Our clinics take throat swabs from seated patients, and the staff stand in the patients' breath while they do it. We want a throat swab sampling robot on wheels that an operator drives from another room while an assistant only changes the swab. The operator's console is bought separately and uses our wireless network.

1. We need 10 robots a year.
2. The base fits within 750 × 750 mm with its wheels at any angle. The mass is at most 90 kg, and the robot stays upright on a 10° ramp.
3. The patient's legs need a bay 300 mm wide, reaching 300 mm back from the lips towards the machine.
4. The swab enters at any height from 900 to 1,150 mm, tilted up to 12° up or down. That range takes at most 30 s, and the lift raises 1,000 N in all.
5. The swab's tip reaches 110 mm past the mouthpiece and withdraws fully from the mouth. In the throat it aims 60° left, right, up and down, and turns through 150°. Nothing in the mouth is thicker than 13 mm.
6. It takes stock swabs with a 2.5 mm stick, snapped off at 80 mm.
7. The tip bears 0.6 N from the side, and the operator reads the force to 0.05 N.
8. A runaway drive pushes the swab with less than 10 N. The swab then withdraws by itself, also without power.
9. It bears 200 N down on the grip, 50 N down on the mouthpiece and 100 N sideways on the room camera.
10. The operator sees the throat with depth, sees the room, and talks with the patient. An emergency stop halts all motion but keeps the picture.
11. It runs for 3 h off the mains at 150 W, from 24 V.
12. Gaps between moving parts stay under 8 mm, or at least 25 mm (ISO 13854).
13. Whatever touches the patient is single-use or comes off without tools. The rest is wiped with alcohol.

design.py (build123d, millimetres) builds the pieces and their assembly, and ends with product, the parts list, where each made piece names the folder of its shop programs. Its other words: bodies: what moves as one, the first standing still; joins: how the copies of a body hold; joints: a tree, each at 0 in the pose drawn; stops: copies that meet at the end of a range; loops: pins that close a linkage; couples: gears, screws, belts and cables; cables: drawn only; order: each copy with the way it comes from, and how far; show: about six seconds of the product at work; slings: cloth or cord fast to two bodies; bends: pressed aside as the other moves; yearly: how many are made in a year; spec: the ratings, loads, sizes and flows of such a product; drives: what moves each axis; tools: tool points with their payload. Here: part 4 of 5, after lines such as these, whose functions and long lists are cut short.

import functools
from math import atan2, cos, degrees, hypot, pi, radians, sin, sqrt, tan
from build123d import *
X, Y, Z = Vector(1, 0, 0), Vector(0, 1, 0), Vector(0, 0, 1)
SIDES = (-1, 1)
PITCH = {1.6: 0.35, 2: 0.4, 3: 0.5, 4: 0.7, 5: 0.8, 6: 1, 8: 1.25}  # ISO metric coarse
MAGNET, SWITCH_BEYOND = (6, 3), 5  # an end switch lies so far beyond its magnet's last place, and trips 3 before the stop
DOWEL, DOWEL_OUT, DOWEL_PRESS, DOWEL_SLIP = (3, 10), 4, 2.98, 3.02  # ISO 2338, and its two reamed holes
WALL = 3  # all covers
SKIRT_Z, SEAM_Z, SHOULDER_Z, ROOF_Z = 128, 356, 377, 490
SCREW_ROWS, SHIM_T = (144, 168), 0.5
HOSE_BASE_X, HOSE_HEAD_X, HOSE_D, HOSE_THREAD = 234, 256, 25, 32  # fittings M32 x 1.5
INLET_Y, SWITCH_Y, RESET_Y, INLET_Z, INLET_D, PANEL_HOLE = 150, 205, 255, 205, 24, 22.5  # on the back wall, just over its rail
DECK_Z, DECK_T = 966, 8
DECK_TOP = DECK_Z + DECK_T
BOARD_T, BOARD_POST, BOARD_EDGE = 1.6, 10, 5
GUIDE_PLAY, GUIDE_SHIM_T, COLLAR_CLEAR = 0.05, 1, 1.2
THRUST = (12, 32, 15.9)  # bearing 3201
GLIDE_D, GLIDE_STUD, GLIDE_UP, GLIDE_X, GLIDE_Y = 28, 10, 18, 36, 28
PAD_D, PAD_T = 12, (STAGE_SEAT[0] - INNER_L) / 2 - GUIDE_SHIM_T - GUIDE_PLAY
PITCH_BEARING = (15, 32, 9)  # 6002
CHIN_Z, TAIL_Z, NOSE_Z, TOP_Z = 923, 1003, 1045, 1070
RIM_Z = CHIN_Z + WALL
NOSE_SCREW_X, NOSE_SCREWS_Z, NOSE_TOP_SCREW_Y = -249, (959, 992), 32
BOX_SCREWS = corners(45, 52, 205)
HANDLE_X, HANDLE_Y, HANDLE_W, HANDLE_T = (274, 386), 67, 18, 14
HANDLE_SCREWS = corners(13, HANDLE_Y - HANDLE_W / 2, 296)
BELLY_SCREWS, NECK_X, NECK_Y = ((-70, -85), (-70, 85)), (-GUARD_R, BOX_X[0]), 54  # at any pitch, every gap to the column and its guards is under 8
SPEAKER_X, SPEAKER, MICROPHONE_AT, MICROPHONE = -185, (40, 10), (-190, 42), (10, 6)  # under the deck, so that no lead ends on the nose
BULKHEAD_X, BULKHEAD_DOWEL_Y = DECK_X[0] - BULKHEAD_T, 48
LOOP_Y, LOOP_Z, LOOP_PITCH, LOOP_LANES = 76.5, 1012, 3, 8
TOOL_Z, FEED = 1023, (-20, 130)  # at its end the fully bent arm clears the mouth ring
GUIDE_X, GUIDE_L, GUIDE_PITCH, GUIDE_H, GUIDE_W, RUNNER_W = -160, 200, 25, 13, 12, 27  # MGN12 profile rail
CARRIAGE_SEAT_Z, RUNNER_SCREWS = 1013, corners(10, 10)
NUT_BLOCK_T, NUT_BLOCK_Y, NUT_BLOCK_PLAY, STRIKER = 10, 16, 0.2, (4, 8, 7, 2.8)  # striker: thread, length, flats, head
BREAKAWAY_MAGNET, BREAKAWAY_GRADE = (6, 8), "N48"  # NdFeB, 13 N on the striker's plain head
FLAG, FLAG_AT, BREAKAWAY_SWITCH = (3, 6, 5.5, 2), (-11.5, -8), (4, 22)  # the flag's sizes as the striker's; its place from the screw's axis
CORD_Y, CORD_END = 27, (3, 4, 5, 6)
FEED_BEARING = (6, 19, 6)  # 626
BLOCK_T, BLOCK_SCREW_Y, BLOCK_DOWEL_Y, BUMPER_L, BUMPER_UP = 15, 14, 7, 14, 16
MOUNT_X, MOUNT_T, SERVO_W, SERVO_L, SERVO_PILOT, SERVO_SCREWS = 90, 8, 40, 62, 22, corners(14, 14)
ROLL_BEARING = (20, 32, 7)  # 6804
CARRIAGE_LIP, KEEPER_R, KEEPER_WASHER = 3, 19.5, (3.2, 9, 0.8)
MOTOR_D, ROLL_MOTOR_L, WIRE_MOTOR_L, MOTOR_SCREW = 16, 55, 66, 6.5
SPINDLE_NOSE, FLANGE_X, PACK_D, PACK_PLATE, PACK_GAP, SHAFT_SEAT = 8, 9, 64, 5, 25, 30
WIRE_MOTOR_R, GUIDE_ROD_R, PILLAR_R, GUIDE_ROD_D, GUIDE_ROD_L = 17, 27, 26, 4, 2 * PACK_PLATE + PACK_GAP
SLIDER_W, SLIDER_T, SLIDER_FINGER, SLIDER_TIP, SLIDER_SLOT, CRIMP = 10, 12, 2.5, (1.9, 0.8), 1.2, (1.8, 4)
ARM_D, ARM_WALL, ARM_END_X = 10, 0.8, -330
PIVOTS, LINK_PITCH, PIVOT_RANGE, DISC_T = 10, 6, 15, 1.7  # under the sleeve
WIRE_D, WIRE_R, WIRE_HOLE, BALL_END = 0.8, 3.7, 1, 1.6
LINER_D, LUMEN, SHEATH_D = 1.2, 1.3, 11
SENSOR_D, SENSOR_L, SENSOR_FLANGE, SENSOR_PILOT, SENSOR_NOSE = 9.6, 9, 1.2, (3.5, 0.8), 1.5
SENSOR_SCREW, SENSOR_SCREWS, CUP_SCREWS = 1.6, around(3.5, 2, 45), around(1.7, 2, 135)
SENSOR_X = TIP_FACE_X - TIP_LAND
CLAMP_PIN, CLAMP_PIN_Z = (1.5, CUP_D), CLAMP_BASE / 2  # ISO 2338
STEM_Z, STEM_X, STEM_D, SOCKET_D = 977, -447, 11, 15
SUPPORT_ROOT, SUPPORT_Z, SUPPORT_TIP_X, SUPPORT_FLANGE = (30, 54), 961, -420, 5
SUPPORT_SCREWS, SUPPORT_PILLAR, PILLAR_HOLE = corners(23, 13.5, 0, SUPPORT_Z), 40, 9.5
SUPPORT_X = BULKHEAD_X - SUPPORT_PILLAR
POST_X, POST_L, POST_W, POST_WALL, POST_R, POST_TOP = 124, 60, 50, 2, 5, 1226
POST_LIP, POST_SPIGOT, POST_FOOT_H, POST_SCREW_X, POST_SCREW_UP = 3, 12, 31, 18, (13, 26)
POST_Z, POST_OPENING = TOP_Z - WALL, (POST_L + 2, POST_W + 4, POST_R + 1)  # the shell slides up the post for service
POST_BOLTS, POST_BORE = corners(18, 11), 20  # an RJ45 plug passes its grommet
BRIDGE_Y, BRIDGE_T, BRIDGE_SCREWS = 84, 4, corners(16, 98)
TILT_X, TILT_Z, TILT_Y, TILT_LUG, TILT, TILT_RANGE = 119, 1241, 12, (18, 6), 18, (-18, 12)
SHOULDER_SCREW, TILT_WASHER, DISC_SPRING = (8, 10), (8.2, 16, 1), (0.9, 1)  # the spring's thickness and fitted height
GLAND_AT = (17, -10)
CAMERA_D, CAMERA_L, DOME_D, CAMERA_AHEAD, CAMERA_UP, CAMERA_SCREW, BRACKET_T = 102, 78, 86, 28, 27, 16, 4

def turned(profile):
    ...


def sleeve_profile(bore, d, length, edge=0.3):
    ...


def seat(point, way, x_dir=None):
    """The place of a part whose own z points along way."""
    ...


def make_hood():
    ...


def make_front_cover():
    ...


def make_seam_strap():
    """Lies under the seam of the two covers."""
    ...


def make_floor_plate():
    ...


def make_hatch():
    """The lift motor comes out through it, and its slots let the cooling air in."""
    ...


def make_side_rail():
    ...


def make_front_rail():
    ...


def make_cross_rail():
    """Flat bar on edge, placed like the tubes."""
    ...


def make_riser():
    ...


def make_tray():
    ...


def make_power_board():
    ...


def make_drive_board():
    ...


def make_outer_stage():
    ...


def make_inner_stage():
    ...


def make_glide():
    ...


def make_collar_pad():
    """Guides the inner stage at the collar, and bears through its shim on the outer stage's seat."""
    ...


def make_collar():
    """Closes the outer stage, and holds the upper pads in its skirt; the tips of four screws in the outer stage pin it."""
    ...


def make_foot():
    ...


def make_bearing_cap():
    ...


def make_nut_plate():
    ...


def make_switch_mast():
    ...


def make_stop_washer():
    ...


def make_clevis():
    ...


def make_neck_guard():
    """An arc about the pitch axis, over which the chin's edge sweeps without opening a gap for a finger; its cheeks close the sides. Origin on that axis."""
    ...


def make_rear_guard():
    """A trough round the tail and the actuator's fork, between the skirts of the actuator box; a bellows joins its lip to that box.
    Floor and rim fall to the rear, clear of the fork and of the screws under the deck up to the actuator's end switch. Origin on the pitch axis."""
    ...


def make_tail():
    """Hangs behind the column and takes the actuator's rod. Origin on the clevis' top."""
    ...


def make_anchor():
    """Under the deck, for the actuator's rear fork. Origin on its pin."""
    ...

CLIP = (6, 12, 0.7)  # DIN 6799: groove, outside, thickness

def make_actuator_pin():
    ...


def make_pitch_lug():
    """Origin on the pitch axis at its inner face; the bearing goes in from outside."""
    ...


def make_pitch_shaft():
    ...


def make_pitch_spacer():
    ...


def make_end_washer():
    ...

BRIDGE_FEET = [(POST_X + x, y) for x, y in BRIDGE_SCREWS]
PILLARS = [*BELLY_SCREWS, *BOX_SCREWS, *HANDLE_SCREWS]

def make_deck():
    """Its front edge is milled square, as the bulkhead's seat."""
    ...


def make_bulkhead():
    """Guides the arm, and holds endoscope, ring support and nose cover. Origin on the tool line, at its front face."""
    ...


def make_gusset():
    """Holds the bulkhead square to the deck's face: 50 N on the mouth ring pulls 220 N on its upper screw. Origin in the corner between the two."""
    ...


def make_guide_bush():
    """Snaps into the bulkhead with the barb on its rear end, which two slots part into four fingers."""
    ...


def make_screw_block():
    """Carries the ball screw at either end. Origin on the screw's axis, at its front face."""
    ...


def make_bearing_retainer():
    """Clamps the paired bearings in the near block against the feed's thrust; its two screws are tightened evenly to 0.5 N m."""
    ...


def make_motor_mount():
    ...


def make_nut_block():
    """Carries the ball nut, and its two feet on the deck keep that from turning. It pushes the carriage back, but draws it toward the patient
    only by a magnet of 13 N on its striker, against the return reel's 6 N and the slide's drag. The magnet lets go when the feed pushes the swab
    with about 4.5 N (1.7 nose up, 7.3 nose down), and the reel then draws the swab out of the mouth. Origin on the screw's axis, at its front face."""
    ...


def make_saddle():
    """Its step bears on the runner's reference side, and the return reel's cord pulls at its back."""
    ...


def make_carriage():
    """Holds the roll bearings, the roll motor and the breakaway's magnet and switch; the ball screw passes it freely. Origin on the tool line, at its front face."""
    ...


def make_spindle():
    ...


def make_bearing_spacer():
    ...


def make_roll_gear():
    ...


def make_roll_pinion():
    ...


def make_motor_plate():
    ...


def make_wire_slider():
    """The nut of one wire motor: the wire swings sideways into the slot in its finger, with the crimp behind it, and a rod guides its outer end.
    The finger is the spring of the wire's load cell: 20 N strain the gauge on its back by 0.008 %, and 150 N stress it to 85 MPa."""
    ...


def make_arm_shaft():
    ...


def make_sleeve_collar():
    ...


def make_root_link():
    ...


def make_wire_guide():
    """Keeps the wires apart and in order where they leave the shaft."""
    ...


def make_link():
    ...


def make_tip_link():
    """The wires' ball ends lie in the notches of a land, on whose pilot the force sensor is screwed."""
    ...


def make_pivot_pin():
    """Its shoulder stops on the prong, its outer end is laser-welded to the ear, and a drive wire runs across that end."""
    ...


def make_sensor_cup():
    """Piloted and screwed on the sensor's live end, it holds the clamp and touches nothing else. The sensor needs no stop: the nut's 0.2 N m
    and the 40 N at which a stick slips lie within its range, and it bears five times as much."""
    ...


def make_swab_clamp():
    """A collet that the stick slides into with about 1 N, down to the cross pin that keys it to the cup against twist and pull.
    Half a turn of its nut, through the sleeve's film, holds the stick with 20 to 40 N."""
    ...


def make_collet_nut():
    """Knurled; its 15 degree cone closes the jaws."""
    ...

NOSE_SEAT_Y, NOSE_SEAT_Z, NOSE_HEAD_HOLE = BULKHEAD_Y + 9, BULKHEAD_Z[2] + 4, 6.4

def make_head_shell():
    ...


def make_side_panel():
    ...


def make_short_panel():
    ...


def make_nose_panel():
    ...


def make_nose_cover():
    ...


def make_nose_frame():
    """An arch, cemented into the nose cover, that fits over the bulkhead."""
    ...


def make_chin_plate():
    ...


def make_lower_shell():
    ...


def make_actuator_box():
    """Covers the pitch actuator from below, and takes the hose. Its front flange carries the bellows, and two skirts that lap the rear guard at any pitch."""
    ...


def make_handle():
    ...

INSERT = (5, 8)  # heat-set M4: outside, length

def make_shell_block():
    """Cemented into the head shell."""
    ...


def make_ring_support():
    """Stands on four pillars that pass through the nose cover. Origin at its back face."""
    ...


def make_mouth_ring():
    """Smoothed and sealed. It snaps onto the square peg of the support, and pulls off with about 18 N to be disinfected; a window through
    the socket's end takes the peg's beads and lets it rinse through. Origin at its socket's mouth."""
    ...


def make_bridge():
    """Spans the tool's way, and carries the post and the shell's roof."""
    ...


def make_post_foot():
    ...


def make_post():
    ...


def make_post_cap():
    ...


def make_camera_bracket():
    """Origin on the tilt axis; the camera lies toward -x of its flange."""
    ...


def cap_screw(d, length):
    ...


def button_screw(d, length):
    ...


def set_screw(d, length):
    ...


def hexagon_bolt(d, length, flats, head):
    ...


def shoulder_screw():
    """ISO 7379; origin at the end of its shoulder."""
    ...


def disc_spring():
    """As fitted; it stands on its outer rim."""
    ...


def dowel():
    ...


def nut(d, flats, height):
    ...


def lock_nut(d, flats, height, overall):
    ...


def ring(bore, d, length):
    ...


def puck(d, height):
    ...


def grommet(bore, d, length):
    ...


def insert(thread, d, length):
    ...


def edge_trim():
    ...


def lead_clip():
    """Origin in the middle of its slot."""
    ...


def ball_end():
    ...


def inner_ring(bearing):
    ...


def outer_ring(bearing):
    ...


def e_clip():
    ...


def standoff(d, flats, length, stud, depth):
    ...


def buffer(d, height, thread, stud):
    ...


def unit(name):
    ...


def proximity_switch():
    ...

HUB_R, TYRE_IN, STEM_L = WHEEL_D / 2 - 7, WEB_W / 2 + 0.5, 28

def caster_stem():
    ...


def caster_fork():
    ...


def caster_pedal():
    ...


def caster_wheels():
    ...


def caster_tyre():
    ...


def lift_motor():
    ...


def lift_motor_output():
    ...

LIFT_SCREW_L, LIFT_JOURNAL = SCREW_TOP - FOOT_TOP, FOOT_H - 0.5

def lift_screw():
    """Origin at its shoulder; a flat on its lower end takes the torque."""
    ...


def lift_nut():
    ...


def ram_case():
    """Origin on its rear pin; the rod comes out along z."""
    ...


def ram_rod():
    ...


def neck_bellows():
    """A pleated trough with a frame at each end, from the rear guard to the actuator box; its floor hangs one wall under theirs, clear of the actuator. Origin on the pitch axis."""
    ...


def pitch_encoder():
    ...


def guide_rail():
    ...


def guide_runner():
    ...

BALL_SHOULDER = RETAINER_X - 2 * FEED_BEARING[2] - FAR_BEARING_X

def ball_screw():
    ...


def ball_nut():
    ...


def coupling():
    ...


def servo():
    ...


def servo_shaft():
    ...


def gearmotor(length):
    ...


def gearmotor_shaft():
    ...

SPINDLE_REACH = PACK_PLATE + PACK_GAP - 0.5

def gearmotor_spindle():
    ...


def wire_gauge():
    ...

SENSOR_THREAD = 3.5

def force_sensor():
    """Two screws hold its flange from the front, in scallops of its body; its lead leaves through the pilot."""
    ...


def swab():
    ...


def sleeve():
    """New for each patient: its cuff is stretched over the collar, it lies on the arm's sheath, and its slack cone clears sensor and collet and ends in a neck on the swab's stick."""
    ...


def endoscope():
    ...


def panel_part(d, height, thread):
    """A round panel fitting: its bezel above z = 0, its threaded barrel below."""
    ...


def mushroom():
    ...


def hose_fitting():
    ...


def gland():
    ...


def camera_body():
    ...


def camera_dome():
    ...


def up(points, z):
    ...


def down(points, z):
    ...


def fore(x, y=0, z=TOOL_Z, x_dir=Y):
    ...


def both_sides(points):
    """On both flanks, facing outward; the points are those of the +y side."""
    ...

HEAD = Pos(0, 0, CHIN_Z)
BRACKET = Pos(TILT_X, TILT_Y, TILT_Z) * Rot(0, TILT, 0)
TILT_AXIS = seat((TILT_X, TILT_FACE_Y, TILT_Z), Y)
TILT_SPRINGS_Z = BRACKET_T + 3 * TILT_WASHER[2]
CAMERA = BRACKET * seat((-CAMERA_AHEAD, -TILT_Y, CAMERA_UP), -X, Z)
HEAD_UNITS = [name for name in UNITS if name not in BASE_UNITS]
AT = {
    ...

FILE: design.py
    "Nose top screw": up([(NOSE_SCREW_X, s * NOSE_TOP_SCREW_Y) for s in SIDES], NOSE_SEAT_Z),
    "Speaker": down([(SPEAKER_X, 0)], DECK_Z),
    "Microphone": down([MICROPHONE_AT], DECK_Z),
    "Belly pillar": down(PILLARS, DECK_Z),
    "Lower shell": [HEAD],
    "Lower shell screw": down(BELLY_SCREWS, CHIN_Z),
    "Actuator box": [HEAD],
    "Box screw": down(BOX_SCREWS, CHIN_Z - WALL),
    "Handle": [HEAD],
    "Handle screw": down(HANDLE_SCREWS, CHIN_Z - HANDLE_T),
    "Support pillar": [fore(BULKHEAD_X, y, z) for y, z in SUPPORT_SCREWS],
    "Ring support": [Pos(SUPPORT_X, 0, STEM_Z)],
    "Support screw": [fore(SUPPORT_X - SUPPORT_FLANGE, y, z) for y, z in SUPPORT_SCREWS],
    "Mouth ring": [Pos(STEM_X, 0, STEM_Z)],
    # camera post
    "Bridge": [Pos(POST_X, 0, DECK_TOP)],
    "Bridge grommet": down([(POST_X, 0)], POST_Z - BRIDGE_T),
    "Lead clip": [Pos(POST_X, LOOP_Y, LOOP_Z + LOOP_PITCH * (LOOP_LANES - 1) / 2)],
    "Bridge screw": up(BRIDGE_FEET, DECK_TOP + BRIDGE_T),
    "Post foot": [Pos(POST_X, 0, POST_Z)],
    "Post bolt": up([(POST_X + x, y) for x, y in POST_BOLTS], POST_Z + POST_FOOT_H),
    "Post": [Pos(POST_X, 0, POST_Z)],
    "Post screw": both_sides([*[(POST_X + s * POST_SCREW_X, POST_W / 2, POST_Z + z) for s in SIDES for z in POST_SCREW_UP], (POST_X, POST_W / 2, POST_TOP - POST_LIP - POST_SPIGOT / 2)]),
    "Post cap": [Pos(POST_X, 0, POST_TOP)],
    "Camera gland": [Pos(POST_X + GLAND_AT[0], GLAND_AT[1], POST_TOP)],
    "Camera bracket": [BRACKET],
    "Friction washer": [TILT_AXIS, TILT_AXIS * Pos(0, 0, TILT_WASHER[2] + BRACKET_T)],
    "Tilt washer": [TILT_AXIS * Pos(0, 0, TILT_SPRINGS_Z - TILT_WASHER[2])],
    "Tilt spring": [TILT_AXIS * Pos(0, 0, TILT_SPRINGS_Z + (k + k % 2) * DISC_SPRING[1]) * Rot(180 * (k % 2), 0, 0) for k in range(3)],
    "Tilt screw": [TILT_AXIS],
    "Tilt nut": [TILT_AXIS * Pos(0, 0, -TILT_LUG[1]) * Rot(180, 0, 0)],
    "Camera": [CAMERA],
    "Camera dome": [CAMERA * Pos(0, 0, CAMERA_L)],
    "Camera screw": [CAMERA * seat((s * CAMERA_SCREW, 0, -BRACKET_T), -Z) for s in SIDES],
}


def placed(name, piece):
    return [at * piece for at in AT[name]]


# Standard, thread and length of each screw.
SCREWS = {
    "Tray screw": ("ISO4762", 5, 10),
    "Hatch screw": ("ISO7380", 4, 10),
    "Base unit screw": ("ISO7380", 4, 6),
    "Power board screw": ("ISO7380", 3, 6),
    "Hood screw": ("ISO7380", 4, 8),
    "Front cover screw": ("ISO7380", 4, 8),
    "Hood strap screw": ("ISO7380", 3, 6),
    "Seam screw": ("ISO7380", 3, 6),
    "Foot bolt": ("ISO4762", 8, 25),
    "Bearing cap screw": ("ISO4762", 4, 10),
    "Lift motor screw": ("ISO4762", 5, 12),
    "Stop washer screw": ("ISO4762", 6, 12),
    "Mast screw": ("ISO4762", 4, 10),
    "Lift switch screw": ("ISO7380", 3, 10),
    "Outer stage screw": ("ISO7380", 6, 16),
    "Collar screw": ("ISO7380", 3, 6),
    "Lift nut screw": ("ISO4762", 5, 20),
    "Nut plate screw": ("ISO4762", 8, 25),
    "Clevis screw": ("ISO4762", 8, 30),
    "Lock screw": ("ISO4026", 4, 5),
    "Guard screw": ("ISO7380", 4, 12),
    "Rear guard screw": ("ISO7380", 4, 8),
    "Tail screw": ("ISO7380", 6, 25),
    "Pitch set screw": ("ISO4026", 6, 8),
    "End washer screw": ("ISO7380", 6, 12),
    "Lug screw": ("ISO4762", 5, 16),
    "Encoder screw": ("ISO4762", 3, 10),
    "Anchor screw": ("ISO4762", 5, 16),
    "Guide screw": ("ISO4762", 3, 10),
    "Saddle screw": ("ISO4762", 3, 6),
    "Carriage screw": ("ISO4762", 4, 25),
    "Ball nut screw": ("ISO4762", 3, 12),
    "Block screw": ("ISO4762", 4, 16),
    "Feed keeper screw": ("ISO7380", 3, 10),
    "Servo screw": ("ISO4762", 3, 12),
    "Feed switch screw": ("ISO7380", 3, 12),
    "Head unit screw": ("ISO7380", 4, 8),
    "Drive board screw": ("ISO7380", 3, 6),
    "Bulkhead screw": ("ISO4762", 4, 25),
    "Gusset screw": ("ISO4762", 4, 16),
    "Endoscope set screw": ("ISO4026", 3, 3),
    "Roll keeper screw": ("ISO7380", 3, 6),
    "Roll stop": ("ISO4762", 3, 5),
    "Roll dog": ("ISO4762", 3, 5),
    "Arm set screw": ("ISO4026", 4, 5),
    "Roll motor screw": ("ISO4762", 2, 6),
    "Pinion set screw": ("ISO4026", 3, 5),
    "Gear set screw": ("ISO4026", 4, 6),
    "Motor plate screw": ("ISO4762", 3, 10),
    "Wire motor screw": ("ISO4762", 2, 6),
    "Sensor screw": ("ISO4762", SENSOR_SCREW, 4),
    "Cup screw": ("ISO4762", SENSOR_SCREW, 4),
    "Shell screw": ("ISO4762", 4, 16),
    "Shell tail screw": ("ISO7380", 4, 10),
    "Nose screw": ("ISO7380", 3, 16),
    "Nose top screw": ("ISO7380", 3, 10),
    "Lower shell screw": ("ISO7380", 5, 12),
    "Box screw": ("ISO7380", 5, 16),
    "Handle screw": ("ISO7380", 5, 25),
    "Support screw": ("ISO7380", 4, 12),
    "Bridge screw": ("ISO4762", 4, 10),
    "Post bolt": ("ISO4762", 4, 35),
    "Post screw": ("ISO7380", 3, 6),
    "Camera screw": ("ISO7380", 4, 10),
}


def screw(name):
    standard, d, length = SCREWS[name]
    return {"ISO4762": cap_screw, "ISO7380": button_screw, "ISO4026": set_screw}[standard](d, length)


if __name__ == "__main__":
    assembly = Compound(children=[
        *placed("Floor plate", make_floor_plate()),  # Floor plate
        *placed("Side rail", make_side_rail()),  # Side rail
        *placed("Front rail", make_front_rail()),  # Front rail
        *placed("Cross rail", make_cross_rail()),  # Cross rail
        *placed("Riser", make_riser()),  # Riser
        *placed("Caster stem", caster_stem()),  # Caster stem
        *placed("Caster fork", caster_fork()),  # Caster fork
        *placed("Caster pedal", caster_pedal()),  # Caster pedal
        *placed("Caster wheels", caster_wheels()),  # Caster wheels
        *placed("Caster tyre", caster_tyre()),  # Caster tyre
        *placed("Caster washer", ring(13, 24, 2.5)),  # Caster washer
        *placed("Caster nut", lock_nut(12, 18, 10.8, 14.4)),  # Caster nut
        *placed("Hatch", make_hatch()),  # Hatch
        *placed("Hatch screw", screw("Hatch screw")),  # Hatch screw
        *placed("Tray", make_tray()),  # Tray
        *placed("Tray screw", screw("Tray screw")),  # Tray screw
        *placed("Battery", unit("Battery")),  # Battery
        *placed("Supply", unit("Supply")),  # Supply
        *placed("Computer", unit("Computer")),  # Computer
        *placed("Wireless node", unit("Wireless node")),  # Wireless node
        *placed("Network switch", unit("Network switch")),  # Network switch
        *placed("Video encoder", unit("Video encoder")),  # Video encoder
        *placed("Audio codec", unit("Audio codec")),  # Audio codec
        *placed("Column controller", unit("Column controller")),  # Column controller
        *placed("Stop relay", unit("Stop relay")),  # Stop relay
        *placed("Endoscope unit", unit("Endoscope unit")),  # Endoscope unit
        *placed("Servo drive", unit("Servo drive")),  # Servo drive
        *placed("Camera coupler", unit("Camera coupler")),  # Camera coupler
        *placed("Return reel", unit("Return reel")),  # Return reel
        *placed("Base unit screw", screw("Base unit screw")),  # Base unit screw
        *placed("Power board", make_power_board()),  # Power board
        *placed("Power board post", standoff(3, 5.5, BOARD_POST, 6, 6)),  # Power board post
        *placed("Power board screw", screw("Power board screw")),  # Power board screw
        *placed("Hood", make_hood()),  # Hood
        *placed("Front cover", make_front_cover()),  # Front cover
        *placed("Seam strap", make_seam_strap()),  # Seam strap
        *placed("Cover shim", ring(4.3, 9, SHIM_T)),  # Cover shim
        *placed("Hood screw", screw("Hood screw")),  # Hood screw
        *placed("Front cover screw", screw("Front cover screw")),  # Front cover screw
        *placed("Hood strap screw", screw("Hood strap screw")),  # Hood strap screw
        *placed("Seam screw", screw("Seam screw")),  # Seam screw
        *placed("Mains inlet", panel_part(32, 6, INLET_D)),  # Mains inlet
        *placed("Inlet nut", nut(INLET_D, 30, 5)),  # Inlet nut
        *placed("Main switch", panel_part(28, 9, 22)),  # Main switch
        *placed("Main switch nut", nut(22, 27, 5)),  # Main switch nut
        *placed("Reset button", panel_part(28, 7, 22)),  # Reset button
        *placed("Reset button nut", nut(22, 27, 5)),  # Reset button nut
        *placed("Hose fitting", hose_fitting()),  # Hose fitting
        *placed("Hose locknut", nut(HOSE_THREAD, 36, 6)),  # Hose locknut
        *placed("Foot", make_foot()),  # Foot
        *placed("Foot bolt", screw("Foot bolt")),  # Foot bolt
        *placed("Thrust outer ring", outer_ring(THRUST)),  # Thrust outer ring
        *placed("Thrust inner ring", inner_ring(THRUST)),  # Thrust inner ring
        *placed("Bearing cap", make_bearing_cap()),  # Bearing cap
        *placed("Bearing cap screw", screw("Bearing cap screw")),  # Bearing cap screw
        *placed("Lift screw", lift_screw()),  # Lift screw
        *placed("Lift locknut", lock_nut(12, 18, 10.8, 14.4)),  # Lift locknut
        *placed("Lift motor", lift_motor()),  # Lift motor
        *placed("Lift motor output", lift_motor_output()),  # Lift motor output
        *placed("Lift motor screw", screw("Lift motor screw")),  # Lift motor screw
        *placed("Stop washer", make_stop_washer()),  # Stop washer
        *placed("Stop washer screw", screw("Stop washer screw")),  # Stop washer screw
        *placed("Switch mast", make_switch_mast()),  # Switch mast
        *placed("Mast screw", screw("Mast screw")),  # Mast screw
        *placed("Lift switch", proximity_switch()),  # Lift switch
        *placed("Lift switch screw", screw("Lift switch screw")),  # Lift switch screw
        *placed("Outer stage", make_outer_stage()),  # Outer stage
        *placed("Outer stage screw", screw("Outer stage screw")),  # Outer stage screw
        *placed("Collar", make_collar()),  # Collar
        *placed("Collar pad", make_collar_pad()),  # Collar pad
        *placed("Pad shim", ring(4, PAD_D - 0.2, GUIDE_SHIM_T)),  # Pad shim
        *placed("Collar screw", screw("Collar screw")),  # Collar screw
        *placed("Lift nut", lift_nut()),  # Lift nut
        *placed("Lift nut screw", screw("Lift nut screw")),  # Lift nut screw
        *placed("Nut plate", make_nut_plate()),  # Nut plate
        *placed("Lift magnet", puck(*MAGNET)),  # Lift magnet
        *placed("Nut plate screw", screw("Nut plate screw")),  # Nut plate screw
        *placed("Inner stage", make_inner_stage()),  # Inner stage
        *placed("Glide", make_glide()),  # Glide
        *placed("Glide shim", ring(GLIDE_STUD + 0.2, GLIDE_D, GUIDE_SHIM_T)),  # Glide shim
        *placed("Clevis", make_clevis()),  # Clevis
        *placed("Clevis screw", screw("Clevis screw")),  # Clevis screw
        *placed("Lock screw", screw("Lock screw")),  # Lock screw
        *placed("Pitch buffer", buffer(14, 20, 4, 10)),  # Pitch buffer
        *placed("Neck guard", make_neck_guard()),  # Neck guard
        *placed("Guard screw", screw("Guard screw")),  # Guard screw
        *placed("Rear guard", make_rear_guard()),  # Rear guard
        *placed("Rear guard screw", screw("Rear guard screw")),  # Rear guard screw
        *placed("Neck bellows", neck_bellows()),  # Neck bellows
        *placed("Tail", make_tail()),  # Tail
        *placed("Tail screw", screw("Tail screw")),  # Tail screw
        *placed("Pitch shaft", make_pitch_shaft()),  # Pitch shaft
        *placed("Pitch set screw", screw("Pitch set screw")),  # Pitch set screw
        *placed("End washer", make_end_washer()),  # End washer
        *placed("End washer screw", screw("End washer screw")),  # End washer screw
        *placed("Encoder magnet", puck(*MAGNET)),  # Encoder magnet
        *placed("Pitch spacer", make_pitch_spacer()),  # Pitch spacer
        *placed("Pitch inner ring", inner_ring(PITCH_BEARING)),  # Pitch inner ring
        *placed("Pitch outer ring", outer_ring(PITCH_BEARING)),  # Pitch outer ring
        *placed("Pitch lug", make_pitch_lug()),  # Pitch lug
        *placed("Lug screw", screw("Lug screw")),  # Lug screw
        *placed("Pitch encoder", pitch_encoder()),  # Pitch encoder
        *placed("Encoder screw", screw("Encoder screw")),  # Encoder screw
        *placed("Anchor", make_anchor()),  # Anchor
        *placed("Anchor screw", screw("Anchor screw")),  # Anchor screw
        *placed("Pitch actuator", ram_case()),  # Pitch actuator
        *placed("Pitch actuator rod", ram_rod()),  # Pitch actuator rod
        *placed("Actuator pin", make_actuator_pin()),  # Actuator pin
        *placed("Actuator clip", e_clip()),  # Actuator clip
        *placed("Deck", make_deck()),  # Deck
        *placed("Deck dowel", dowel()),  # Deck dowel
        *placed("Window trim", edge_trim()),  # Window trim
        *placed("Guide rail", guide_rail()),  # Guide rail
        *placed("Guide screw", screw("Guide screw")),  # Guide screw
        *placed("Guide runner", guide_runner()),  # Guide runner
        *placed("Saddle", make_saddle()),  # Saddle
        *placed("Saddle dowel", dowel()),  # Saddle dowel
        *placed("Cord end", hexagon_bolt(*CORD_END)),  # Cord end
        *placed("Home magnet", puck(*MAGNET)),  # Home magnet
        *placed("Feed magnet", puck(*MAGNET)),  # Feed magnet
        *placed("Saddle screw", screw("Saddle screw")),  # Saddle screw
        *placed("Carriage", make_carriage()),  # Carriage
        *placed("Carriage screw", screw("Carriage screw")),  # Carriage screw
        *placed("Ball screw", ball_screw()),  # Ball screw
        *placed("Ball nut", ball_nut()),  # Ball nut
        *placed("Ball nut screw", screw("Ball nut screw")),  # Ball nut screw
        *placed("Nut block", make_nut_block()),  # Nut block
        *placed("Breakaway striker", hexagon_bolt(*STRIKER)),  # Breakaway striker
        *placed("Breakaway magnet", puck(*BREAKAWAY_MAGNET)),  # Breakaway magnet
        *placed("Breakaway flag", hexagon_bolt(*FLAG)),  # Breakaway flag
        *placed("Breakaway switch", puck(*BREAKAWAY_SWITCH)),  # Breakaway switch
        *placed("Screw block", make_screw_block()),  # Screw block
        *placed("Block screw", screw("Block screw")),  # Block screw
        *placed("Feed buffer", buffer(8, BUMPER_L, 3, 6)),  # Feed buffer
        *placed("Feed outer ring", outer_ring(FEED_BEARING)),  # Feed outer ring
        *placed("Feed inner ring", inner_ring(FEED_BEARING)),  # Feed inner ring
        *placed("Bearing retainer", make_bearing_retainer()),  # Bearing retainer
        *placed("Feed keeper screw", screw("Feed keeper screw")),  # Feed keeper screw
        *placed("Feed locknut", lock_nut(6, 10, 5.2, 7)),  # Feed locknut
        *placed("Coupling", coupling()),  # Coupling
        *placed("Motor mount", make_motor_mount()),  # Motor mount
        *placed("Feed servo", servo()),  # Feed servo
        *placed("Feed servo shaft", servo_shaft()),  # Feed servo shaft
        *placed("Servo screw", screw("Servo screw")),  # Servo screw
        *placed("Feed switch", proximity_switch()),  # Feed switch
        *placed("Feed switch screw", screw("Feed switch screw")),  # Feed switch screw
        *placed("Head unit screw", screw("Head unit screw")),  # Head unit screw
        *placed("Drive board", make_drive_board()),  # Drive board
        *placed("Drive board post", standoff(3, 5.5, BOARD_POST, 6, 6)),  # Drive board post
        *placed("Drive board screw", screw("Drive board screw")),  # Drive board screw
        *placed("Bulkhead", make_bulkhead()),  # Bulkhead
        *placed("Bulkhead screw", screw("Bulkhead screw")),  # Bulkhead screw
        *placed("Gusset", make_gusset()),  # Gusset
        *placed("Gusset screw", screw("Gusset screw")),  # Gusset screw
        *placed("Guide bush", make_guide_bush()),  # Guide bush
        *placed("Endoscope", endoscope()),  # Endoscope
        *placed("Endoscope set screw", screw("Endoscope set screw")),  # Endoscope set screw
        *placed("Roll outer ring", outer_ring(ROLL_BEARING)),  # Roll outer ring
        *placed("Roll inner ring", inner_ring(ROLL_BEARING)),  # Roll inner ring
        *placed("Bearing spacer", make_bearing_spacer()),  # Bearing spacer
        *placed("Roll keeper washer", ring(*KEEPER_WASHER)),  # Roll keeper washer
        *placed("Roll keeper screw", screw("Roll keeper screw")),  # Roll keeper screw
        *placed("Roll stop", screw("Roll stop")),  # Roll stop
        *placed("Roll dog", screw("Roll dog")),  # Roll dog
        *placed("Roll motor", gearmotor(ROLL_MOTOR_L)),  # Roll motor
        *placed("Roll motor shaft", gearmotor_shaft()),  # Roll motor shaft
        *placed("Roll motor screw", screw("Roll motor screw")),  # Roll motor screw
        *placed("Roll pinion", make_roll_pinion()),  # Roll pinion
        *placed("Pinion set screw", screw("Pinion set screw")),  # Pinion set screw
        *placed("Roll gear", make_roll_gear()),  # Roll gear
        *placed("Gear set screw", screw("Gear set screw")),  # Gear set screw
        *placed("Spindle", make_spindle()),  # Spindle
        *placed("Slider rod", turned(sleeve_profile(0, GUIDE_ROD_D, GUIDE_ROD_L, 0.4))),  # Slider rod
        *placed("Pack pillar", standoff(3, 5.5, PACK_GAP, PACK_PLATE, 7)),  # Pack pillar
        *placed("Motor plate", make_motor_plate()),  # Motor plate
        *placed("Plate grommet", grommet(4.5, 7, PACK_PLATE)),  # Plate grommet
        *placed("Motor plate screw", screw("Motor plate screw")),  # Motor plate screw
        *placed("Wire motor", gearmotor(WIRE_MOTOR_L)),  # Wire motor
        *placed("Wire motor spindle", gearmotor_spindle()),  # Wire motor spindle
        *placed("Wire motor screw", screw("Wire motor screw")),  # Wire motor screw
        *placed("Wire slider", make_wire_slider()),  # Wire slider
        *placed("Wire gauge", wire_gauge()),  # Wire gauge
        *placed("Wire crimp", ring(WIRE_D + 0.05, *CRIMP)),  # Wire crimp
        *placed("Arm shaft", make_arm_shaft()),  # Arm shaft
        *placed("Arm set screw", screw("Arm set screw")),  # Arm set screw
        *placed("Wire guide", make_wire_guide()),  # Wire guide
        *placed("Sleeve collar", make_sleeve_collar()),  # Sleeve collar
        *placed("Sleeve", sleeve()),  # Sleeve
        *placed("Root link", make_root_link()),  # Root link
        *placed("Link", make_link()),  # Link
        *placed("Tip link", make_tip_link()),  # Tip link
        *placed("Pivot pin", make_pivot_pin()),  # Pivot pin
        *placed("Wire ball", ball_end()),  # Wire ball
        *placed("Arm sheath", ring(ARM_D + 0.04, SHEATH_D, ARM_END_X - SENSOR_X)),  # Arm sheath
        *placed("Force sensor", force_sensor()),  # Force sensor
        *placed("Sensor screw", screw("Sensor screw")),  # Sensor screw
        *placed("Sensor cup", make_sensor_cup()),  # Sensor cup
        *placed("Cup screw", screw("Cup screw")),  # Cup screw
        *placed("Swab clamp", make_swab_clamp()),  # Swab clamp
        *placed("Clamp pin", turned(sleeve_profile(0, *CLAMP_PIN, 0.15))),  # Clamp pin
        *placed("Collet nut", make_collet_nut()),  # Collet nut
        *placed("Swab", swab()),  # Swab
        *placed("Head shell", make_head_shell()),  # Head shell
        *placed("Side panel", make_side_panel()),  # Side panel
        *placed("Short panel", make_short_panel()),  # Short panel
        *placed("Shell block", make_shell_block()),  # Shell block
        *placed("Shell insert", insert(4, *INSERT)),  # Shell insert
        *placed("Shell screw", screw("Shell screw")),  # Shell screw
        *placed("Shell tail screw", screw("Shell tail screw")),  # Shell tail screw
        *placed("Stop button", panel_part(29, 6, 22)),  # Stop button
        *placed("Stop button knob", mushroom()),  # Stop button knob
        *placed("Stop button nut", nut(22, 27, 5)),  # Stop button nut
        *placed("Nose cover", make_nose_cover()),  # Nose cover
        *placed("Nose frame", make_nose_frame()),  # Nose frame
        *placed("Nose panel", make_nose_panel()),  # Nose panel
        *placed("Chin plate", make_chin_plate()),  # Chin plate
        *placed("Nose screw", screw("Nose screw")),  # Nose screw
        *placed("Nose top screw", screw("Nose top screw")),  # Nose top screw
        *placed("Speaker", puck(*SPEAKER)),  # Speaker
        *placed("Microphone", puck(*MICROPHONE)),  # Microphone
        *placed("Belly pillar", standoff(5, 8, DECK_Z - RIM_Z, 7, 12)),  # Belly pillar
        *placed("Lower shell", make_lower_shell()),  # Lower shell
        *placed("Lower shell screw", screw("Lower shell screw")),  # Lower shell screw
        *placed("Actuator box", make_actuator_box()),  # Actuator box
        *placed("Box screw", screw("Box screw")),  # Box screw
        *placed("Handle", make_handle()),  # Handle
        *placed("Handle screw", screw("Handle screw")),  # Handle screw
        *placed("Support pillar", standoff(4, 7, SUPPORT_PILLAR, 8, 12)),  # Support pillar
        *placed("Ring support", make_ring_support()),  # Ring support
        *placed("Support screw", screw("Support screw")),  # Support screw
        *placed("Mouth ring", make_mouth_ring()),  # Mouth ring
        *placed("Bridge", make_bridge()),  # Bridge
        *placed("Bridge grommet", grommet(POST_BORE - 3, POST_BORE, BRIDGE_T)),  # Bridge grommet
        *placed("Lead clip", lead_clip()),  # Lead clip
        *placed("Bridge screw", screw("Bridge screw")),  # Bridge screw
        *placed("Post foot", make_post_foot()),  # Post foot
        *placed("Post bolt", screw("Post bolt")),  # Post bolt
        *placed("Post", make_post()),  # Post
        *placed("Post screw", screw("Post screw")),  # Post screw
        *placed("Post cap", make_post_cap()),  # Post cap
        *placed("Camera gland", gland()),  # Camera gland

        *placed("Camera bracket", make_camera_bracket()),  # Camera bracket
        *placed("Friction washer", ring(*TILT_WASHER)),  # Friction washer
        *placed("Tilt washer", ring(*TILT_WASHER)),  # Tilt washer
        *placed("Tilt spring", disc_spring()),  # Tilt spring
        *placed("Tilt screw", shoulder_screw()),  # Tilt screw
        *placed("Tilt nut", nut(6, 10, 3)),  # Tilt nut
        *placed("Camera", camera_body()),  # Camera
        *placed("Camera dome", camera_dome()),  # Camera dome
        *placed("Camera screw", screw("Camera screw")),  # Camera screw
    ])


# ---- The product

def every(*names):
    return [f"{name}-{k + 1}" for name in names for k in range(len(AT[name]))]


def thread(d, z0, z1, male=False, pitch=None, at=(0, 0)):
    return {"male": male, "d": d, "pitch": pitch or PITCH[d], "from": [*at, z0], "to": [*at, z1]}


def bought(name, finish, grams, material="steel", threads=()):
    return {"bought": name, "finish": finish, "material": material, "grams": grams, **({"threads": list(threads)} if threads else {})}


def spacer(d, length, stud, depth, grams):
    return bought(f"hexagon standoff M{d} x {length}, male and female", "nickel", grams, "brass", [thread(d, 0, -stud, True), thread(d, length, length - depth)])


def locknut(d, pitch, height, grams):
    return bought(f"panel locknut M{d} x {pitch}", "black plastic", grams, "PA6", [thread(d, 0, height, pitch=pitch)])


# Folder, material and finish of each made piece.
MADE = {
    "Floor plate": ("floor_plate", "mild steel S235", "dark grey paint"),
    "Side rail": ("side_rail", "mild steel S235", "dark grey paint"),
    "Front rail": ("front_rail", "mild steel S235", "dark grey paint"),
    "Cross rail": ("cross_rail", "mild steel S235", "dark grey paint"),
    "Riser": ("riser", "mild steel S235", "dark grey paint"),
    "Hatch": ("hatch", "aluminium 5052-H32", "aluminium"),
    "Tray": ("tray", "mild steel S235", "zinc steel"),
    "Power board": ("power_board", "FR4", "green plastic"),
    "Hood": ("hood", "ABS", "#c4c8cc paint"),
    "Front cover": ("front_cover", "ABS", "#c4c8cc paint"),
    "Seam strap": ("seam_strap", "aluminium 5052-H32", "aluminium"),
    "Foot": ("foot", "aluminium 6061-T6", "aluminium"),
    "Bearing cap": ("bearing_cap", "stainless steel 304", "stainless steel"),
    "Stop washer": ("stop_washer", "stainless steel 304", "stainless steel"),
    "Switch mast": ("switch_mast", "aluminium 5052-H32", "aluminium"),
    "Outer stage": ("outer_stage", "aluminium 6063-T6", "anodised aluminium"),
    "Collar": ("collar", "acetal (POM)", "black plastic"),
    "Collar pad": ("collar_pad", "acetal (POM)", "white plastic"),
    "Nut plate": ("nut_plate", "aluminium 6061-T6", "aluminium"),
    "Inner stage": ("inner_stage", "aluminium 6063-T6", "anodised aluminium"),
    "Glide": ("glide", "acetal (POM)", "white plastic"),
    "Clevis": ("clevis", "aluminium 6061-T6", "anodised aluminium"),
    "Neck guard": ("neck_guard", "ABS", "light grey plastic"),
    "Rear guard": ("rear_guard", "PA12", "light grey plastic"),
    "Tail": ("tail", "aluminium 6061-T6", "anodised aluminium"),
    "Pitch shaft": ("pitch_shaft", "stainless steel 303", "stainless steel"),
    "Pitch spacer": ("pitch_spacer", "stainless steel 303", "stainless steel"),
    "End washer": ("end_washer", "stainless steel 304", "stainless steel"),
    "Pitch lug": ("pitch_lug", "aluminium 6061-T6", "anodised aluminium"),
    "Anchor": ("anchor", "aluminium 6061-T6", "anodised aluminium"),
    "Actuator pin": ("actuator_pin", "stainless steel 303", "stainless steel"),
    "Deck": ("deck", "aluminium 6061-T6", "anodised aluminium"),
    "Saddle": ("saddle", "aluminium 6061-T6", "anodised aluminium"),
    "Carriage": ("carriage", "aluminium 6061-T6", "anodised aluminium"),
    "Nut block": ("nut_block", "acetal (POM)", "white plastic"),
    "Screw block": ("screw_block", "aluminium 6061-T6", "anodised aluminium"),
    "Bearing retainer": ("bearing_retainer", "stainless steel 304", "stainless steel"),
    "Motor mount": ("motor_mount", "aluminium 6061-T6", "anodised aluminium"),
    "Drive board": ("drive_board", "FR4", "green plastic"),
    "Bulkhead": ("bulkhead", "aluminium 6061-T6", "black anodised aluminium"),
    "Gusset": ("gusset", "aluminium 6061-T6", "anodised aluminium"),
    "Guide bush": ("guide_bush", "acetal (POM)", "black plastic"),
    "Bearing spacer": ("bearing_spacer", "aluminium 6061-T6", "aluminium"),
    "Roll pinion": ("roll_pinion", "stainless steel 303", "stainless steel"),
    "Roll gear": ("roll_gear", "aluminium 7075-T6", "anodised aluminium"),
    "Spindle": ("spindle", "aluminium 7075-T6", "aluminium"),
    "Motor plate": ("motor_plate", "aluminium 6061-T6", "aluminium"),
    "Wire slider": ("wire_slider", "phosphor bronze", "bronze"),
    "Arm shaft": ("arm_shaft", "stainless steel 304", "stainless steel"),
    "Wire guide": ("wire_guide", "stainless steel 304", "stainless steel"),
    "Sleeve collar": ("sleeve_collar", "ABS", "white plastic"),
    "Root link": ("root_link", "stainless steel 304", "stainless steel"),
    "Link": ("link", "stainless steel 304", "stainless steel"),
    "Tip link": ("tip_link", "stainless steel 304", "stainless steel"),
    "Pivot pin": ("pivot_pin", "stainless steel 316", "stainless steel"),
    "Sensor cup": ("sensor_cup", "stainless steel 303", "stainless steel"),
    "Swab clamp": ("swab_clamp", "acetal (POM)", "white plastic"),
    "Collet nut": ("collet_nut", "aluminium 6061-T6", "anodised aluminium"),
    "Head shell": ("head_shell", "ABS", "#d0d1cd paint"),
    "Side panel": ("side_panel", "ABS", "#d0d1cd paint"),
    "Short panel": ("short_panel", "ABS", "#d0d1cd paint"),
    "Shell block": ("shell_block", "ABS", "light grey plastic"),
    "Nose cover": ("nose_cover", "ABS", "#d0d1cd paint"),
    "Nose frame": ("nose_frame", "ABS", "light grey plastic"),
    "Nose panel": ("nose_panel", "ABS", "#d0d1cd paint"),
    "Chin plate": ("chin_plate", "ABS", "#d0d1cd paint"),
    "Lower shell": ("lower_shell", "ABS", "#d0d1cd paint"),
    "Actuator box": ("actuator_box", "ABS", "#d0d1cd paint"),
    "Handle": ("handle", "aluminium 6061-T6", "black paint"),
    "Ring support": ("ring_support", "PA12", "#ecebe2 paint"),
    "Mouth ring": ("mouth_ring", "PA12", "white paint"),
    "Bridge": ("bridge", "aluminium 5052-H32", "aluminium"),
    "Post foot": ("post_foot", "aluminium 6061-T6", "aluminium"),
    "Post": ("post", "aluminium 6063-T6", "#e6e6e0 paint"),
    "Post cap": ("post_cap", "aluminium 6061-T6", "#e6e6e0 paint"),
    "Camera bracket": ("camera_bracket", "aluminium 5052-H32", "#e6e6e0 paint"),
}

CASTER = "twin-wheel medical swivel caster 90 mm with brake, M12 stem"
LIFT_MOTOR_NAME = "worm gear motor 24 V 70 W, 30:1, 150 rpm, 2.6 N m, two Hall channels"
LEAD_SCREW = "trapezoidal lead screw Tr20 x 4 with bronze flange nut, ends machined"
ACTUATOR = "self-locking linear actuator 24 V 48 W, 1500 N moving and 2500 N holding, 8 mm/s, stroke 45, with end switches"
GUIDE = "profile rail slide MGN12H, 200 long"
BALL_SCREW = "ball screw 8 x 2 with flange nut, ends machined"
SERVO = "brushless servo motor 24 V 30 W, 0.1 N m, 40 mm frame, with encoder"
ROLL_MOTOR = "coreless gear motor 16 mm, 24 V 3 W, 64:1, 0.12 N m, with encoder"
WIRE_MOTOR = "coreless gear motor 16 mm, 24 V 6 W, 64:1, 0.22 N m, with encoder and M6 x 1 spindle, 200 N"
STOP_BUTTON = "emergency stop button 22 mm, two break contacts 24 V 3 A"
DOME_CAMERA = "pan-tilt-zoom dome network camera, PoE 6 W"
SWITCH = bought("flat magnetic proximity switch 24 V, PNP, 5 mT", "black plastic", 8, "PBT")
MOTOR_THREADS = [thread(2, 0, 4.5, at=(0, s * MOTOR_SCREW)) for s in SIDES]
DARK_SCREWS = ("Hood screw", "Front cover screw", "Hood strap screw", "Seam screw", "Nose screw", "Nose top screw", "Handle screw")

# Every set screw, and every screw in the column, the pitch unit, the feed slide and the tool, goes in with medium threadlocker.
BOUGHT = {
    **{name: {"bought": f"{standard} M{d}x{length}", **({"finish": "blackened steel"} if name in DARK_SCREWS else {})} for name, (standard, d, length) in SCREWS.items()},
    "Caster stem": bought(CASTER, "zinc steel", 100, threads=[thread(12, SKIRT_Z, SKIRT_Z + STEM_L, True, 1.75)]),
    "Caster fork": bought(CASTER, "#dcdde0 plastic", 200, "PA6"),
    "Caster pedal": bought(CASTER, "#2b2d31 plastic", 15, "PA6"),
    "Caster wheels": bought(CASTER, "#dcdde0 plastic", 160, "PA6"),
    "Caster tyre": bought(CASTER, "#2b2d31 plastic", 25, "polyurethane"),
    "Caster washer": {"bought": "ISO7089 M12"},
    "Caster nut": {"bought": "ISO10511 M12"},
    "Battery": bought("LiFePO4 battery pack 24 V 20 Ah with protection board, thermistor and 20 A fuse", "#26292e plastic", 5200, "ABS"),
    "Supply": bought("medical power supply and LiFePO4 charger, 230 V to 28.8 V 300 W, class II, fused", "aluminium", 1300, "aluminium"),
    "Computer": bought("fanless computer 12 V 25 W with CAN port", "dark grey paint", 1800, "aluminium"),
    "Wireless node": bought("industrial wireless network node 12 V 6 W", "#35507a paint", 350, "aluminium"),
    "Network switch": bought("network switch 12 V 12 W, five ports, one with PoE", "#35507a paint", 320, "aluminium"),
    "Video encoder": bought("stereo video encoder 12 V 6 W", "dark grey paint", 380, "aluminium"),
    "Audio codec": bought("network audio codec with amplifier, 5 V 4 W", "dark grey paint", 220, "aluminium"),
    "Column controller": bought("DC motor controller 24 V 10 A with separate 12 V logic supply, Hall and end switch inputs, CAN", "black plastic", 400, "ABS"),
    "Stop relay": bought("two-channel safety relay 24 V with monitored manual reset, contacts 16 A", "yellow plastic", 280, "PA6"),
    "Endoscope unit": bought("endoscope camera and light control unit 12 V 5 W", "aluminium", 220, "aluminium"),
    "Servo drive": bought("brushless servo drive 24 V 5 A with separate 12 V logic supply, CAN", "dark grey paint", 60, "aluminium"),
    "Camera coupler": bought("flanged RJ45 coupler, PoE", "black plastic", 15, "ABS"),
    "Return reel": bought("constant-force cord reel 6 N with rotary damper, 200 mm stroke, returning at 0.2 m/s", "black plastic", 35, "PA6"),
    "Cord end": bought("swaged cord end with M3 stud", "stainless steel", 1, threads=[thread(CORD_END[0], 0, -CORD_END[1], True)]),
    "Glide shim": bought(f"peelable laminated shim {GLIDE_STUD + 0.2} x {GLIDE_D} x {GUIDE_SHIM_T}, leaves of 0.05", "aluminium", 1.4, "aluminium"),
    "Pad shim": bought(f"peelable laminated shim 4 x {PAD_D - 0.2} x {GUIDE_SHIM_T}, leaves of 0.05", "aluminium", 0.26, "aluminium"),
    "Neck bellows": bought("U-section way cover bellows of coated fabric with self-adhesive end frames, 20 to 75 long", "light grey plastic", 14, "fabric"),
    "Power board post": spacer(3, BOARD_POST, 6, 6, 2),
    "Drive board post": spacer(3, BOARD_POST, 6, 6, 2),
    "Pack pillar": spacer(3, PACK_GAP, PACK_PLATE, 7, 4),
    "Belly pillar": spacer(5, DECK_Z - RIM_Z, 7, 12, 17),
    "Support pillar": spacer(4, SUPPORT_PILLAR, 8, 12, 11),
    "Cover shim": bought("self-adhesive nylon shim washer 4.3 x 9 x 0.5", "white plastic", 0.03, "PA6"),
    "Plate grommet": bought("rubber grommet for a 7 mm hole", "black rubber", 0.2, "rubber"),
    "Bridge grommet": bought("rubber grommet for a 20 mm hole", "black rubber", 0.5, "rubber"),
    "Window trim": bought("rubber edge trim for 8 mm plate", "black rubber", 1.5, "rubber"),
    "Lead clip": bought("self-adhesive flat cable clip", "white plastic", 2.5, "PA6"),
    "Friction washer": bought("friction washer of phenolic fabric 8.2 x 16 x 1", "#4a3426 plastic", 0.2, "phenolic laminate"),
    "Tilt washer": bought("hardened shim washer 8.2 x 16 x 1", "steel", 1.2),
    "Tilt spring": bought("disc spring DIN 2093 A16, 16 x 8.2 x 0.9, free height 1.25, 950 N as fitted", "blackened steel", 1.05, "spring steel"),
    "Tilt screw": bought("shoulder screw ISO 7379, shoulder 8 x 10, thread M6", "steel", 11.5, threads=[thread(6, 0, -11, True)]),
    "Tilt nut": {"bought": "ISO4035 M6"},
    "Mains inlet": bought("round locking mains inlet 230 V with 4 A fuse, M24", "black plastic", 30, "PA6", [thread(INLET_D, 0, -16, True, 1.5)]),
    "Inlet nut": locknut(INLET_D, 1.5, 5, 3),
    "Main switch": bought("battery main switch 24 V 20 A, 22 mm", "black plastic", 35, "PA6", [thread(22, 0, -16, True, 1)]),
    "Main switch nut": locknut(22, 1, 5, 3),
    "Reset button": bought("push button 22 mm, blue, one make contact 24 V", "#2a5db0 plastic", 25, "PA6", [thread(22, 0, -16, True, 1)]),
    "Reset button nut": locknut(22, 1, 5, 3),
    "Hose fitting": bought("hose fitting M32 x 1.5 for a 25 mm hose", "black plastic", 22, "PA6", [thread(HOSE_THREAD, 0, -12, True, 1.5)]),
    "Hose locknut": locknut(HOSE_THREAD, 1.5, 6, 4),
    "Thrust outer ring": bought("double-row angular contact ball bearing 3201", "steel", 40),
    "Thrust inner ring": bought("double-row angular contact ball bearing 3201", "steel", 18),
    "Lift screw": bought(LEAD_SCREW, "steel", 750, threads=[thread(12, -THRUST[2], -LIFT_JOURNAL, True, 1), thread(6, LIFT_SCREW_L, LIFT_SCREW_L - 14)]),
    "Lift nut": bought(LEAD_SCREW, "bronze", 350, "bronze"),
    "Lift locknut": {"bought": "ISO10511 M12x1"},
    "Lift motor": bought(LIFT_MOTOR_NAME, "dark grey paint", 1250),
    "Lift motor output": bought(LIFT_MOTOR_NAME, "steel", 110),
    "Lift switch": SWITCH,
    "Feed switch": SWITCH,
    "Pitch buffer": bought("rubber buffer 14 x 20 with M4 stud", "black rubber", 6, "rubber", [thread(4, 0, -10, True)]),
    "Feed buffer": bought("rubber buffer 8 x 14 with M3 stud", "black rubber", 2, "rubber", [thread(3, 0, -6, True)]),
    **{f"{name} magnet": {"bought": f"MAGNET {MAGNET[0]}x{MAGNET[1]}"} for name in ("Lift", "Feed", "Home")},
    "Breakaway magnet": bought(f"axially magnetised NdFeB disc magnet {BREAKAWAY_MAGNET[0]} x {BREAKAWAY_MAGNET[1]}, grade {BREAKAWAY_GRADE}", "nickel", 1.7),
    "Encoder magnet": bought("diametrically magnetised NdFeB disc magnet 6 x 3, for on-axis encoders", "nickel", 0.64),
    "Breakaway striker": {"bought": f"ISO4017 M{STRIKER[0]}x{STRIKER[1]}", "finish": "zinc steel"},
    "Breakaway flag": {"bought": f"ISO4017 M{FLAG[0]}x{FLAG[1]}", "finish": "zinc steel"},
    "Breakaway switch": bought("inductive proximity switch 4 x 22, flush, 1.2 mm, 12 V, NPN", "stainless steel", 2),
    **{f"{name} dowel": {"bought": f"ISO2338 {DOWEL[0]}x{DOWEL[1]}"} for name in ("Deck", "Saddle")},
    "Pitch encoder": bought("absolute magnetic encoder 14 bit, 3.3 V", "black plastic", 18, "PBT"),
    "Pitch actuator": bought(ACTUATOR, "aluminium", 620, "aluminium"),
    "Pitch actuator rod": bought(ACTUATOR, "stainless steel", 130),
    "Actuator clip": {"bought": f"DIN6799 {CLIP[0]}"},
    **{f"{joint} {race} ring": {"bought": f"BEARING {number}"} for joint, number in (("Pitch", 6002), ("Feed", 626), ("Roll", 6804)) for race in ("inner", "outer")},
    "Guide rail": bought(GUIDE, "steel", 130),
    "Guide runner": bought(GUIDE, "steel", 54, threads=[thread(3, GUIDE_H, GUIDE_H - 4.5, at=p) for p in RUNNER_SCREWS]),
    "Ball screw": bought(BALL_SCREW, "steel", 88, threads=[thread(6, BALL_SHOULDER + 11, BALL_SHOULDER + 20.5, True)]),
    "Ball nut": bought(BALL_SCREW, "steel", 28),
    "Feed locknut": {"bought": "ISO7040 M6"},
    "Coupling": bought("bellows coupling 16 x 22 with clamp hubs, bores 5 and 6", "aluminium", 10, "aluminium"),
    "Feed servo": bought(SERVO, "black paint", 335, threads=[thread(3, 0, 6, at=p) for p in SERVO_SCREWS]),
    "Feed servo shaft": bought(SERVO, "steel", 13),
    "Roll motor": bought(ROLL_MOTOR, "black paint", 48, threads=MOTOR_THREADS),
    "Roll motor shaft": bought(ROLL_MOTOR, "steel", 1.6),
    "Wire motor": bought(WIRE_MOTOR, "black paint", 62, threads=MOTOR_THREADS),
    "Wire motor spindle": bought(WIRE_MOTOR, "steel", 6, threads=[thread(6, -2, -SPINDLE_REACH, True)]),
    "Slider rod": {"bought": f"ISO2338 {GUIDE_ROD_D}x{GUIDE_ROD_L}"},
    "Roll keeper washer": bought("wide washer ISO 7093 M3", "stainless steel", 0.35),
    "Wire ball": bought("swaged ball end 1.6 for 0.8 wire rope", "stainless steel", 0.011),
    "Wire crimp": bought("crimp stop 1.8 x 4 for 0.8 wire rope", "stainless steel", 0.06),
    "Wire gauge": bought("foil strain gauge, full bridge 1 kohm, 3.2 x 4", "#c98a2b plastic", 0.004, "polyimide"),
    "Arm sheath": bought("medical TPU tube 10 x 0.5, Shore 85 A", "white plastic", 1.2, "TPU"),
    "Clamp pin": {"bought": f"ISO2338 {CLAMP_PIN[0]}x{CLAMP_PIN[1]}"},
    "Lock screw": bought("set screw M4 x 5 with nylon tip", "blackened steel", 0.3, threads=[thread(4, 0, -5, True)]),
    "Endoscope set screw": bought("nylon set screw M3 x 3", "white plastic", 0.02, "PA6", [thread(3, 0, -3, True)]),
    "Force sensor": bought("six-axis MEMS force and torque sensor 9.6 x 9, 40 N and 0.4 N m, bears 200 N and 1.8 N m, resolves 0.02 N, 3.3 V SPI", "stainless steel", 3,
                           threads=[thread(SENSOR_SCREW, SENSOR_L, SENSOR_L - SENSOR_THREAD, at=p) for p in CUP_SCREWS]),
    "Swab": bought("flocked throat swab, 2.5 mm stick, snapped off at its 80 mm break point", "white plastic", 0.5, "PP"),
    "Sleeve": bought("sterile single-use instrument sleeve of elastic film, for a 10 mm shaft", "white plastic", 1, "TPU"),
    "Endoscope": bought("stereo video endoscope 8 mm with LED light", "stainless steel", 65),
    "Shell insert": {"bought": f"INSERT M4x{INSERT[1]}"},
    "Stop button": bought(STOP_BUTTON, "#b9bcc0 plastic", 25, "PA6", [thread(22, 0, -16, True, 1)]),
    "Stop button knob": bought(STOP_BUTTON, "#c8202a plastic", 8, "PA6"),
    "Stop button nut": locknut(22, 1, 5, 3),
    "Speaker": bought("speaker 40 mm, 8 ohm 2 W, with JST PH socket", "black plastic", 25, "ABS"),
    "Microphone": bought("electret microphone capsule 10 mm, with JST SH socket", "aluminium", 1, "aluminium"),
    "Camera gland": {"bought": "GLAND M12", "finish": "black plastic"},
    "Camera": bought(DOME_CAMERA, "#eeeeee plastic", 520, "ABS", [thread(4, 0, 8, at=(s * CAMERA_SCREW, 0)) for s in SIDES]),
    "Camera dome": bought(DOME_CAMERA, "#0d0e12 plastic", 180, "PC"),
}

FOUR = range(1, 5)
BODIES = {
    "base": every("Floor plate"),
    **{f"caster {k}": [f"Caster fork-{k}", f"Caster pedal-{k}"] for k in FOUR},
    **{f"wheel {k}": [f"Caster wheels-{k}", f"Caster tyre-{2 * k - 1}", f"Caster tyre-{2 * k}"] for k in FOUR},
    "lift screw": every("Lift screw", "Thrust inner ring", "Lift locknut", "Lift motor output", "Stop washer", "Stop washer screw"),
    "column": [*every("Inner stage", "Lift nut", "Lift nut screw", "Nut plate", "Lift magnet", "Nut plate screw", "Glide", "Glide shim", "Clevis", "Clevis screw", "Lock screw", "Pitch buffer", "Tail", "Tail screw",
                      "Neck guard", "Guard screw", "Rear guard", "Rear guard screw", "Neck bellows", "Pitch spacer", "Pitch shaft", "Pitch set screw", "End washer", "End washer screw", "Encoder magnet", "Pitch inner ring"), "Actuator pin-2", "Actuator clip-2"],
    "head": [*every("Deck", "Deck dowel", "Window trim", "Pitch outer ring", "Pitch lug", "Lug screw", "Pitch encoder", "Encoder screw", "Anchor", "Anchor screw", "Guide rail", "Guide screw", "Screw block", "Block screw",
                    "Feed buffer", "Feed outer ring", "Bearing retainer", "Feed keeper screw", "Motor mount", "Feed servo", "Servo screw", "Feed switch", "Feed switch screw", *HEAD_UNITS, "Head unit screw",
                    "Drive board", "Drive board post", "Drive board screw", "Bulkhead", "Bulkhead screw", "Gusset", "Gusset screw", "Guide bush", "Endoscope", "Endoscope set screw", "Head shell", "Side panel",
                    "Short panel", "Shell block", "Shell insert", "Shell screw", "Shell tail screw", "Stop button", "Stop button knob", "Stop button nut", "Nose cover", "Nose frame", "Nose panel", "Chin plate", "Nose screw", "Nose top screw", "Speaker",
                    "Microphone", "Belly pillar", "Lower shell", "Lower shell screw", "Actuator box", "Box screw", "Handle", "Handle screw", "Ring support", "Support screw", "Mouth ring",
                    "Bridge", "Bridge screw", "Post foot", "Post bolt", "Post", "Post screw", "Post cap", "Camera gland", "Tilt screw", "Tilt nut", "Tilt spring", "Tilt washer", "Friction washer", "Bridge grommet", "Lead clip", "Support pillar"),
             "Actuator pin-1", "Actuator clip-1", "Hose fitting-2", "Hose locknut-2"],
    "actuator": every("Pitch actuator"),
    "actuator rod": every("Pitch actuator rod"),
    "camera": every("Camera bracket", "Camera", "Camera dome", "Camera screw"),
    "feed screw": every("Ball screw", "Feed inner ring", "Feed locknut", "Coupling", "Feed servo shaft"),
    "feed nut": every("Nut block", "Ball nut", "Ball nut screw", "Breakaway striker", "Breakaway flag", "Feed magnet"),
    "carriage": every("Carriage", "Guide runner", "Saddle", "Saddle dowel", "Cord end", "Home magnet", "Saddle screw", "Carriage screw", "Breakaway magnet", "Breakaway switch", "Roll outer ring", "Bearing spacer",
                      "Roll keeper washer", "Roll keeper screw", "Roll stop", "Roll motor", "Roll motor screw"),
    "pinion": every("Roll pinion", "Roll motor shaft", "Pinion set screw"),
    "tool": [*every("Spindle", "Roll inner ring", "Roll gear", "Roll dog", "Gear set screw", "Slider rod", "Pack pillar", "Motor plate", "Plate grommet", "Motor plate screw", "Wire motor", "Wire motor screw",
                    "Arm shaft", "Arm set screw", "Wire guide", "Sleeve collar", "Sleeve", "Arm sheath", "Root link"), "Pivot pin-1", "Pivot pin-2"],
    **{f"spindle {k}": [f"Wire motor spindle-{k}"] for k in FOUR},
    **{f"slider {k}": [f"Wire slider-{k}", f"Wire gauge-{k}", f"Wire crimp-{k}"] for k in FOUR},
    **{f"link {k}": [f"Link-{k}", f"Pivot pin-{2 * k + 1}", f"Pivot pin-{2 * k + 2}"] for k in range(1, PIVOTS)},
    f"link {PIVOTS}": every("Tip link", "Wire ball", "Force sensor", "Sensor screw", "Sensor cup", "Cup screw", "Swab clamp", "Clamp pin", "Collet nut", "Swab"),
}
SHIMMED = [*["Side rail-1"] * 2, *["Side rail-2"] * 2, *["Cross rail-1"] * 2, "Side rail-1", "Side rail-2", *["Front rail-1"] * 2]
CHAIN = [*every("Root link", "Link", "Tip link")]


def joined(how, firsts, seconds):
    """Each of the firsts to its own second, or all of them to the one."""
    return [[a, seconds[k * len(seconds) // len(firsts)], how] for k, a in enumerate(firsts)]


JOINS = [
    *joined("weld", every("Side rail", "Front rail", "Cross rail", "Riser"), every("Floor plate")),  # MIG fillets, stitched
    *joined("press", every("Glide"), every("Inner stage")),
    *joined("press", every("Collar pad"), every("Collar")),
    *joined("glue", every("Neck bellows"), every("Rear guard")),  # and its other frame to the actuator box
    *joined("glue", every("Pitch outer ring"), every("Pitch lug")),  # retaining compound
    *joined("glue", every("Encoder magnet", "Lift magnet", "Breakaway magnet", "Breakaway switch", "Home magnet"), every("Pitch shaft", "Nut plate", "Carriage", "Carriage", "Saddle")),
    *joined("press", every("Feed magnet"), every("Nut block")),
    *joined("press", every("Deck dowel"), every("Deck")),
    *joined("press", every("Saddle dowel"), every("Saddle")),
    ["Feed inner ring-1", "Ball screw-1", "press"],
    *joined("clamp", every("Ball screw", "Feed servo shaft"), every("Coupling")),
    *joined("snap", every("Guide bush"), every("Bulkhead")),
    *joined("glue", every("Slider rod"), every("Spindle")),  # retaining compound
    *joined("glue", every("Wire gauge"), every("Wire slider")),
    *joined("glue", every("Root link", "Wire guide", "Sleeve collar"), every("Arm shaft")),  # medical epoxy
    *joined("weld", every("Pivot pin"), CHAIN[:-1]),  # by laser, flush and without filler; the journals then get a medical PTFE grease
    *joined("glue", every("Arm sheath"), every("Root link")),  # and its other end to the tip link
    *joined("press", every("Sleeve"), every("Sleeve collar")),  # its elastic cuff
    *joined("clamp", every("Swab"), every("Swab clamp")),
    *joined("press", every("Swab clamp", "Clamp pin"), every("Sensor cup", "Swab clamp")),
    *joined("glue", every("Side panel", "Short panel", "Shell block"), every("Head shell")),  # gap-filling methacrylate
    *joined("press", every("Shell insert"), every("Shell block")),  # knurled and melted in
    *joined("glue", every("Nose frame", "Nose panel", "Chin plate"), every("Nose cover")),
    *joined("glue", every("Speaker", "Microphone"), every("Deck")),
    *joined("glue", every("Cover shim"), SHIMMED),
    *joined("press", every("Plate grommet", "Bridge grommet", "Window trim"), every("Motor plate", "Bridge", "Deck")),  # each has a second lip behind its plate
    *joined("glue", every("Lead clip"), every("Bridge")),
    *joined("snap", every("Mouth ring"), every("Ring support")),
]


def joint(name, kind, on, moves, at, axis, limits=None, **more):
    return {"name": name, "type": kind, "on": on, "moves": moves, "at": list(at), "axis": list(axis), **({"range": list(limits)} if limits else {}), **more}


def pivot_name(k):
    """The first pivot of each plane names the axis; the wires make the other four follow it."""
    return ("bend sideways", "bend up")[k] if k < 2 else f"pivot {k + 1}"


def z_of(place):
    return Plane(place).z_dir


BREAKAWAY = (0, FEED[1] - FEED[0])  # once the magnet has let go, the reel draws the carriage back over the whole feed, at any pitch
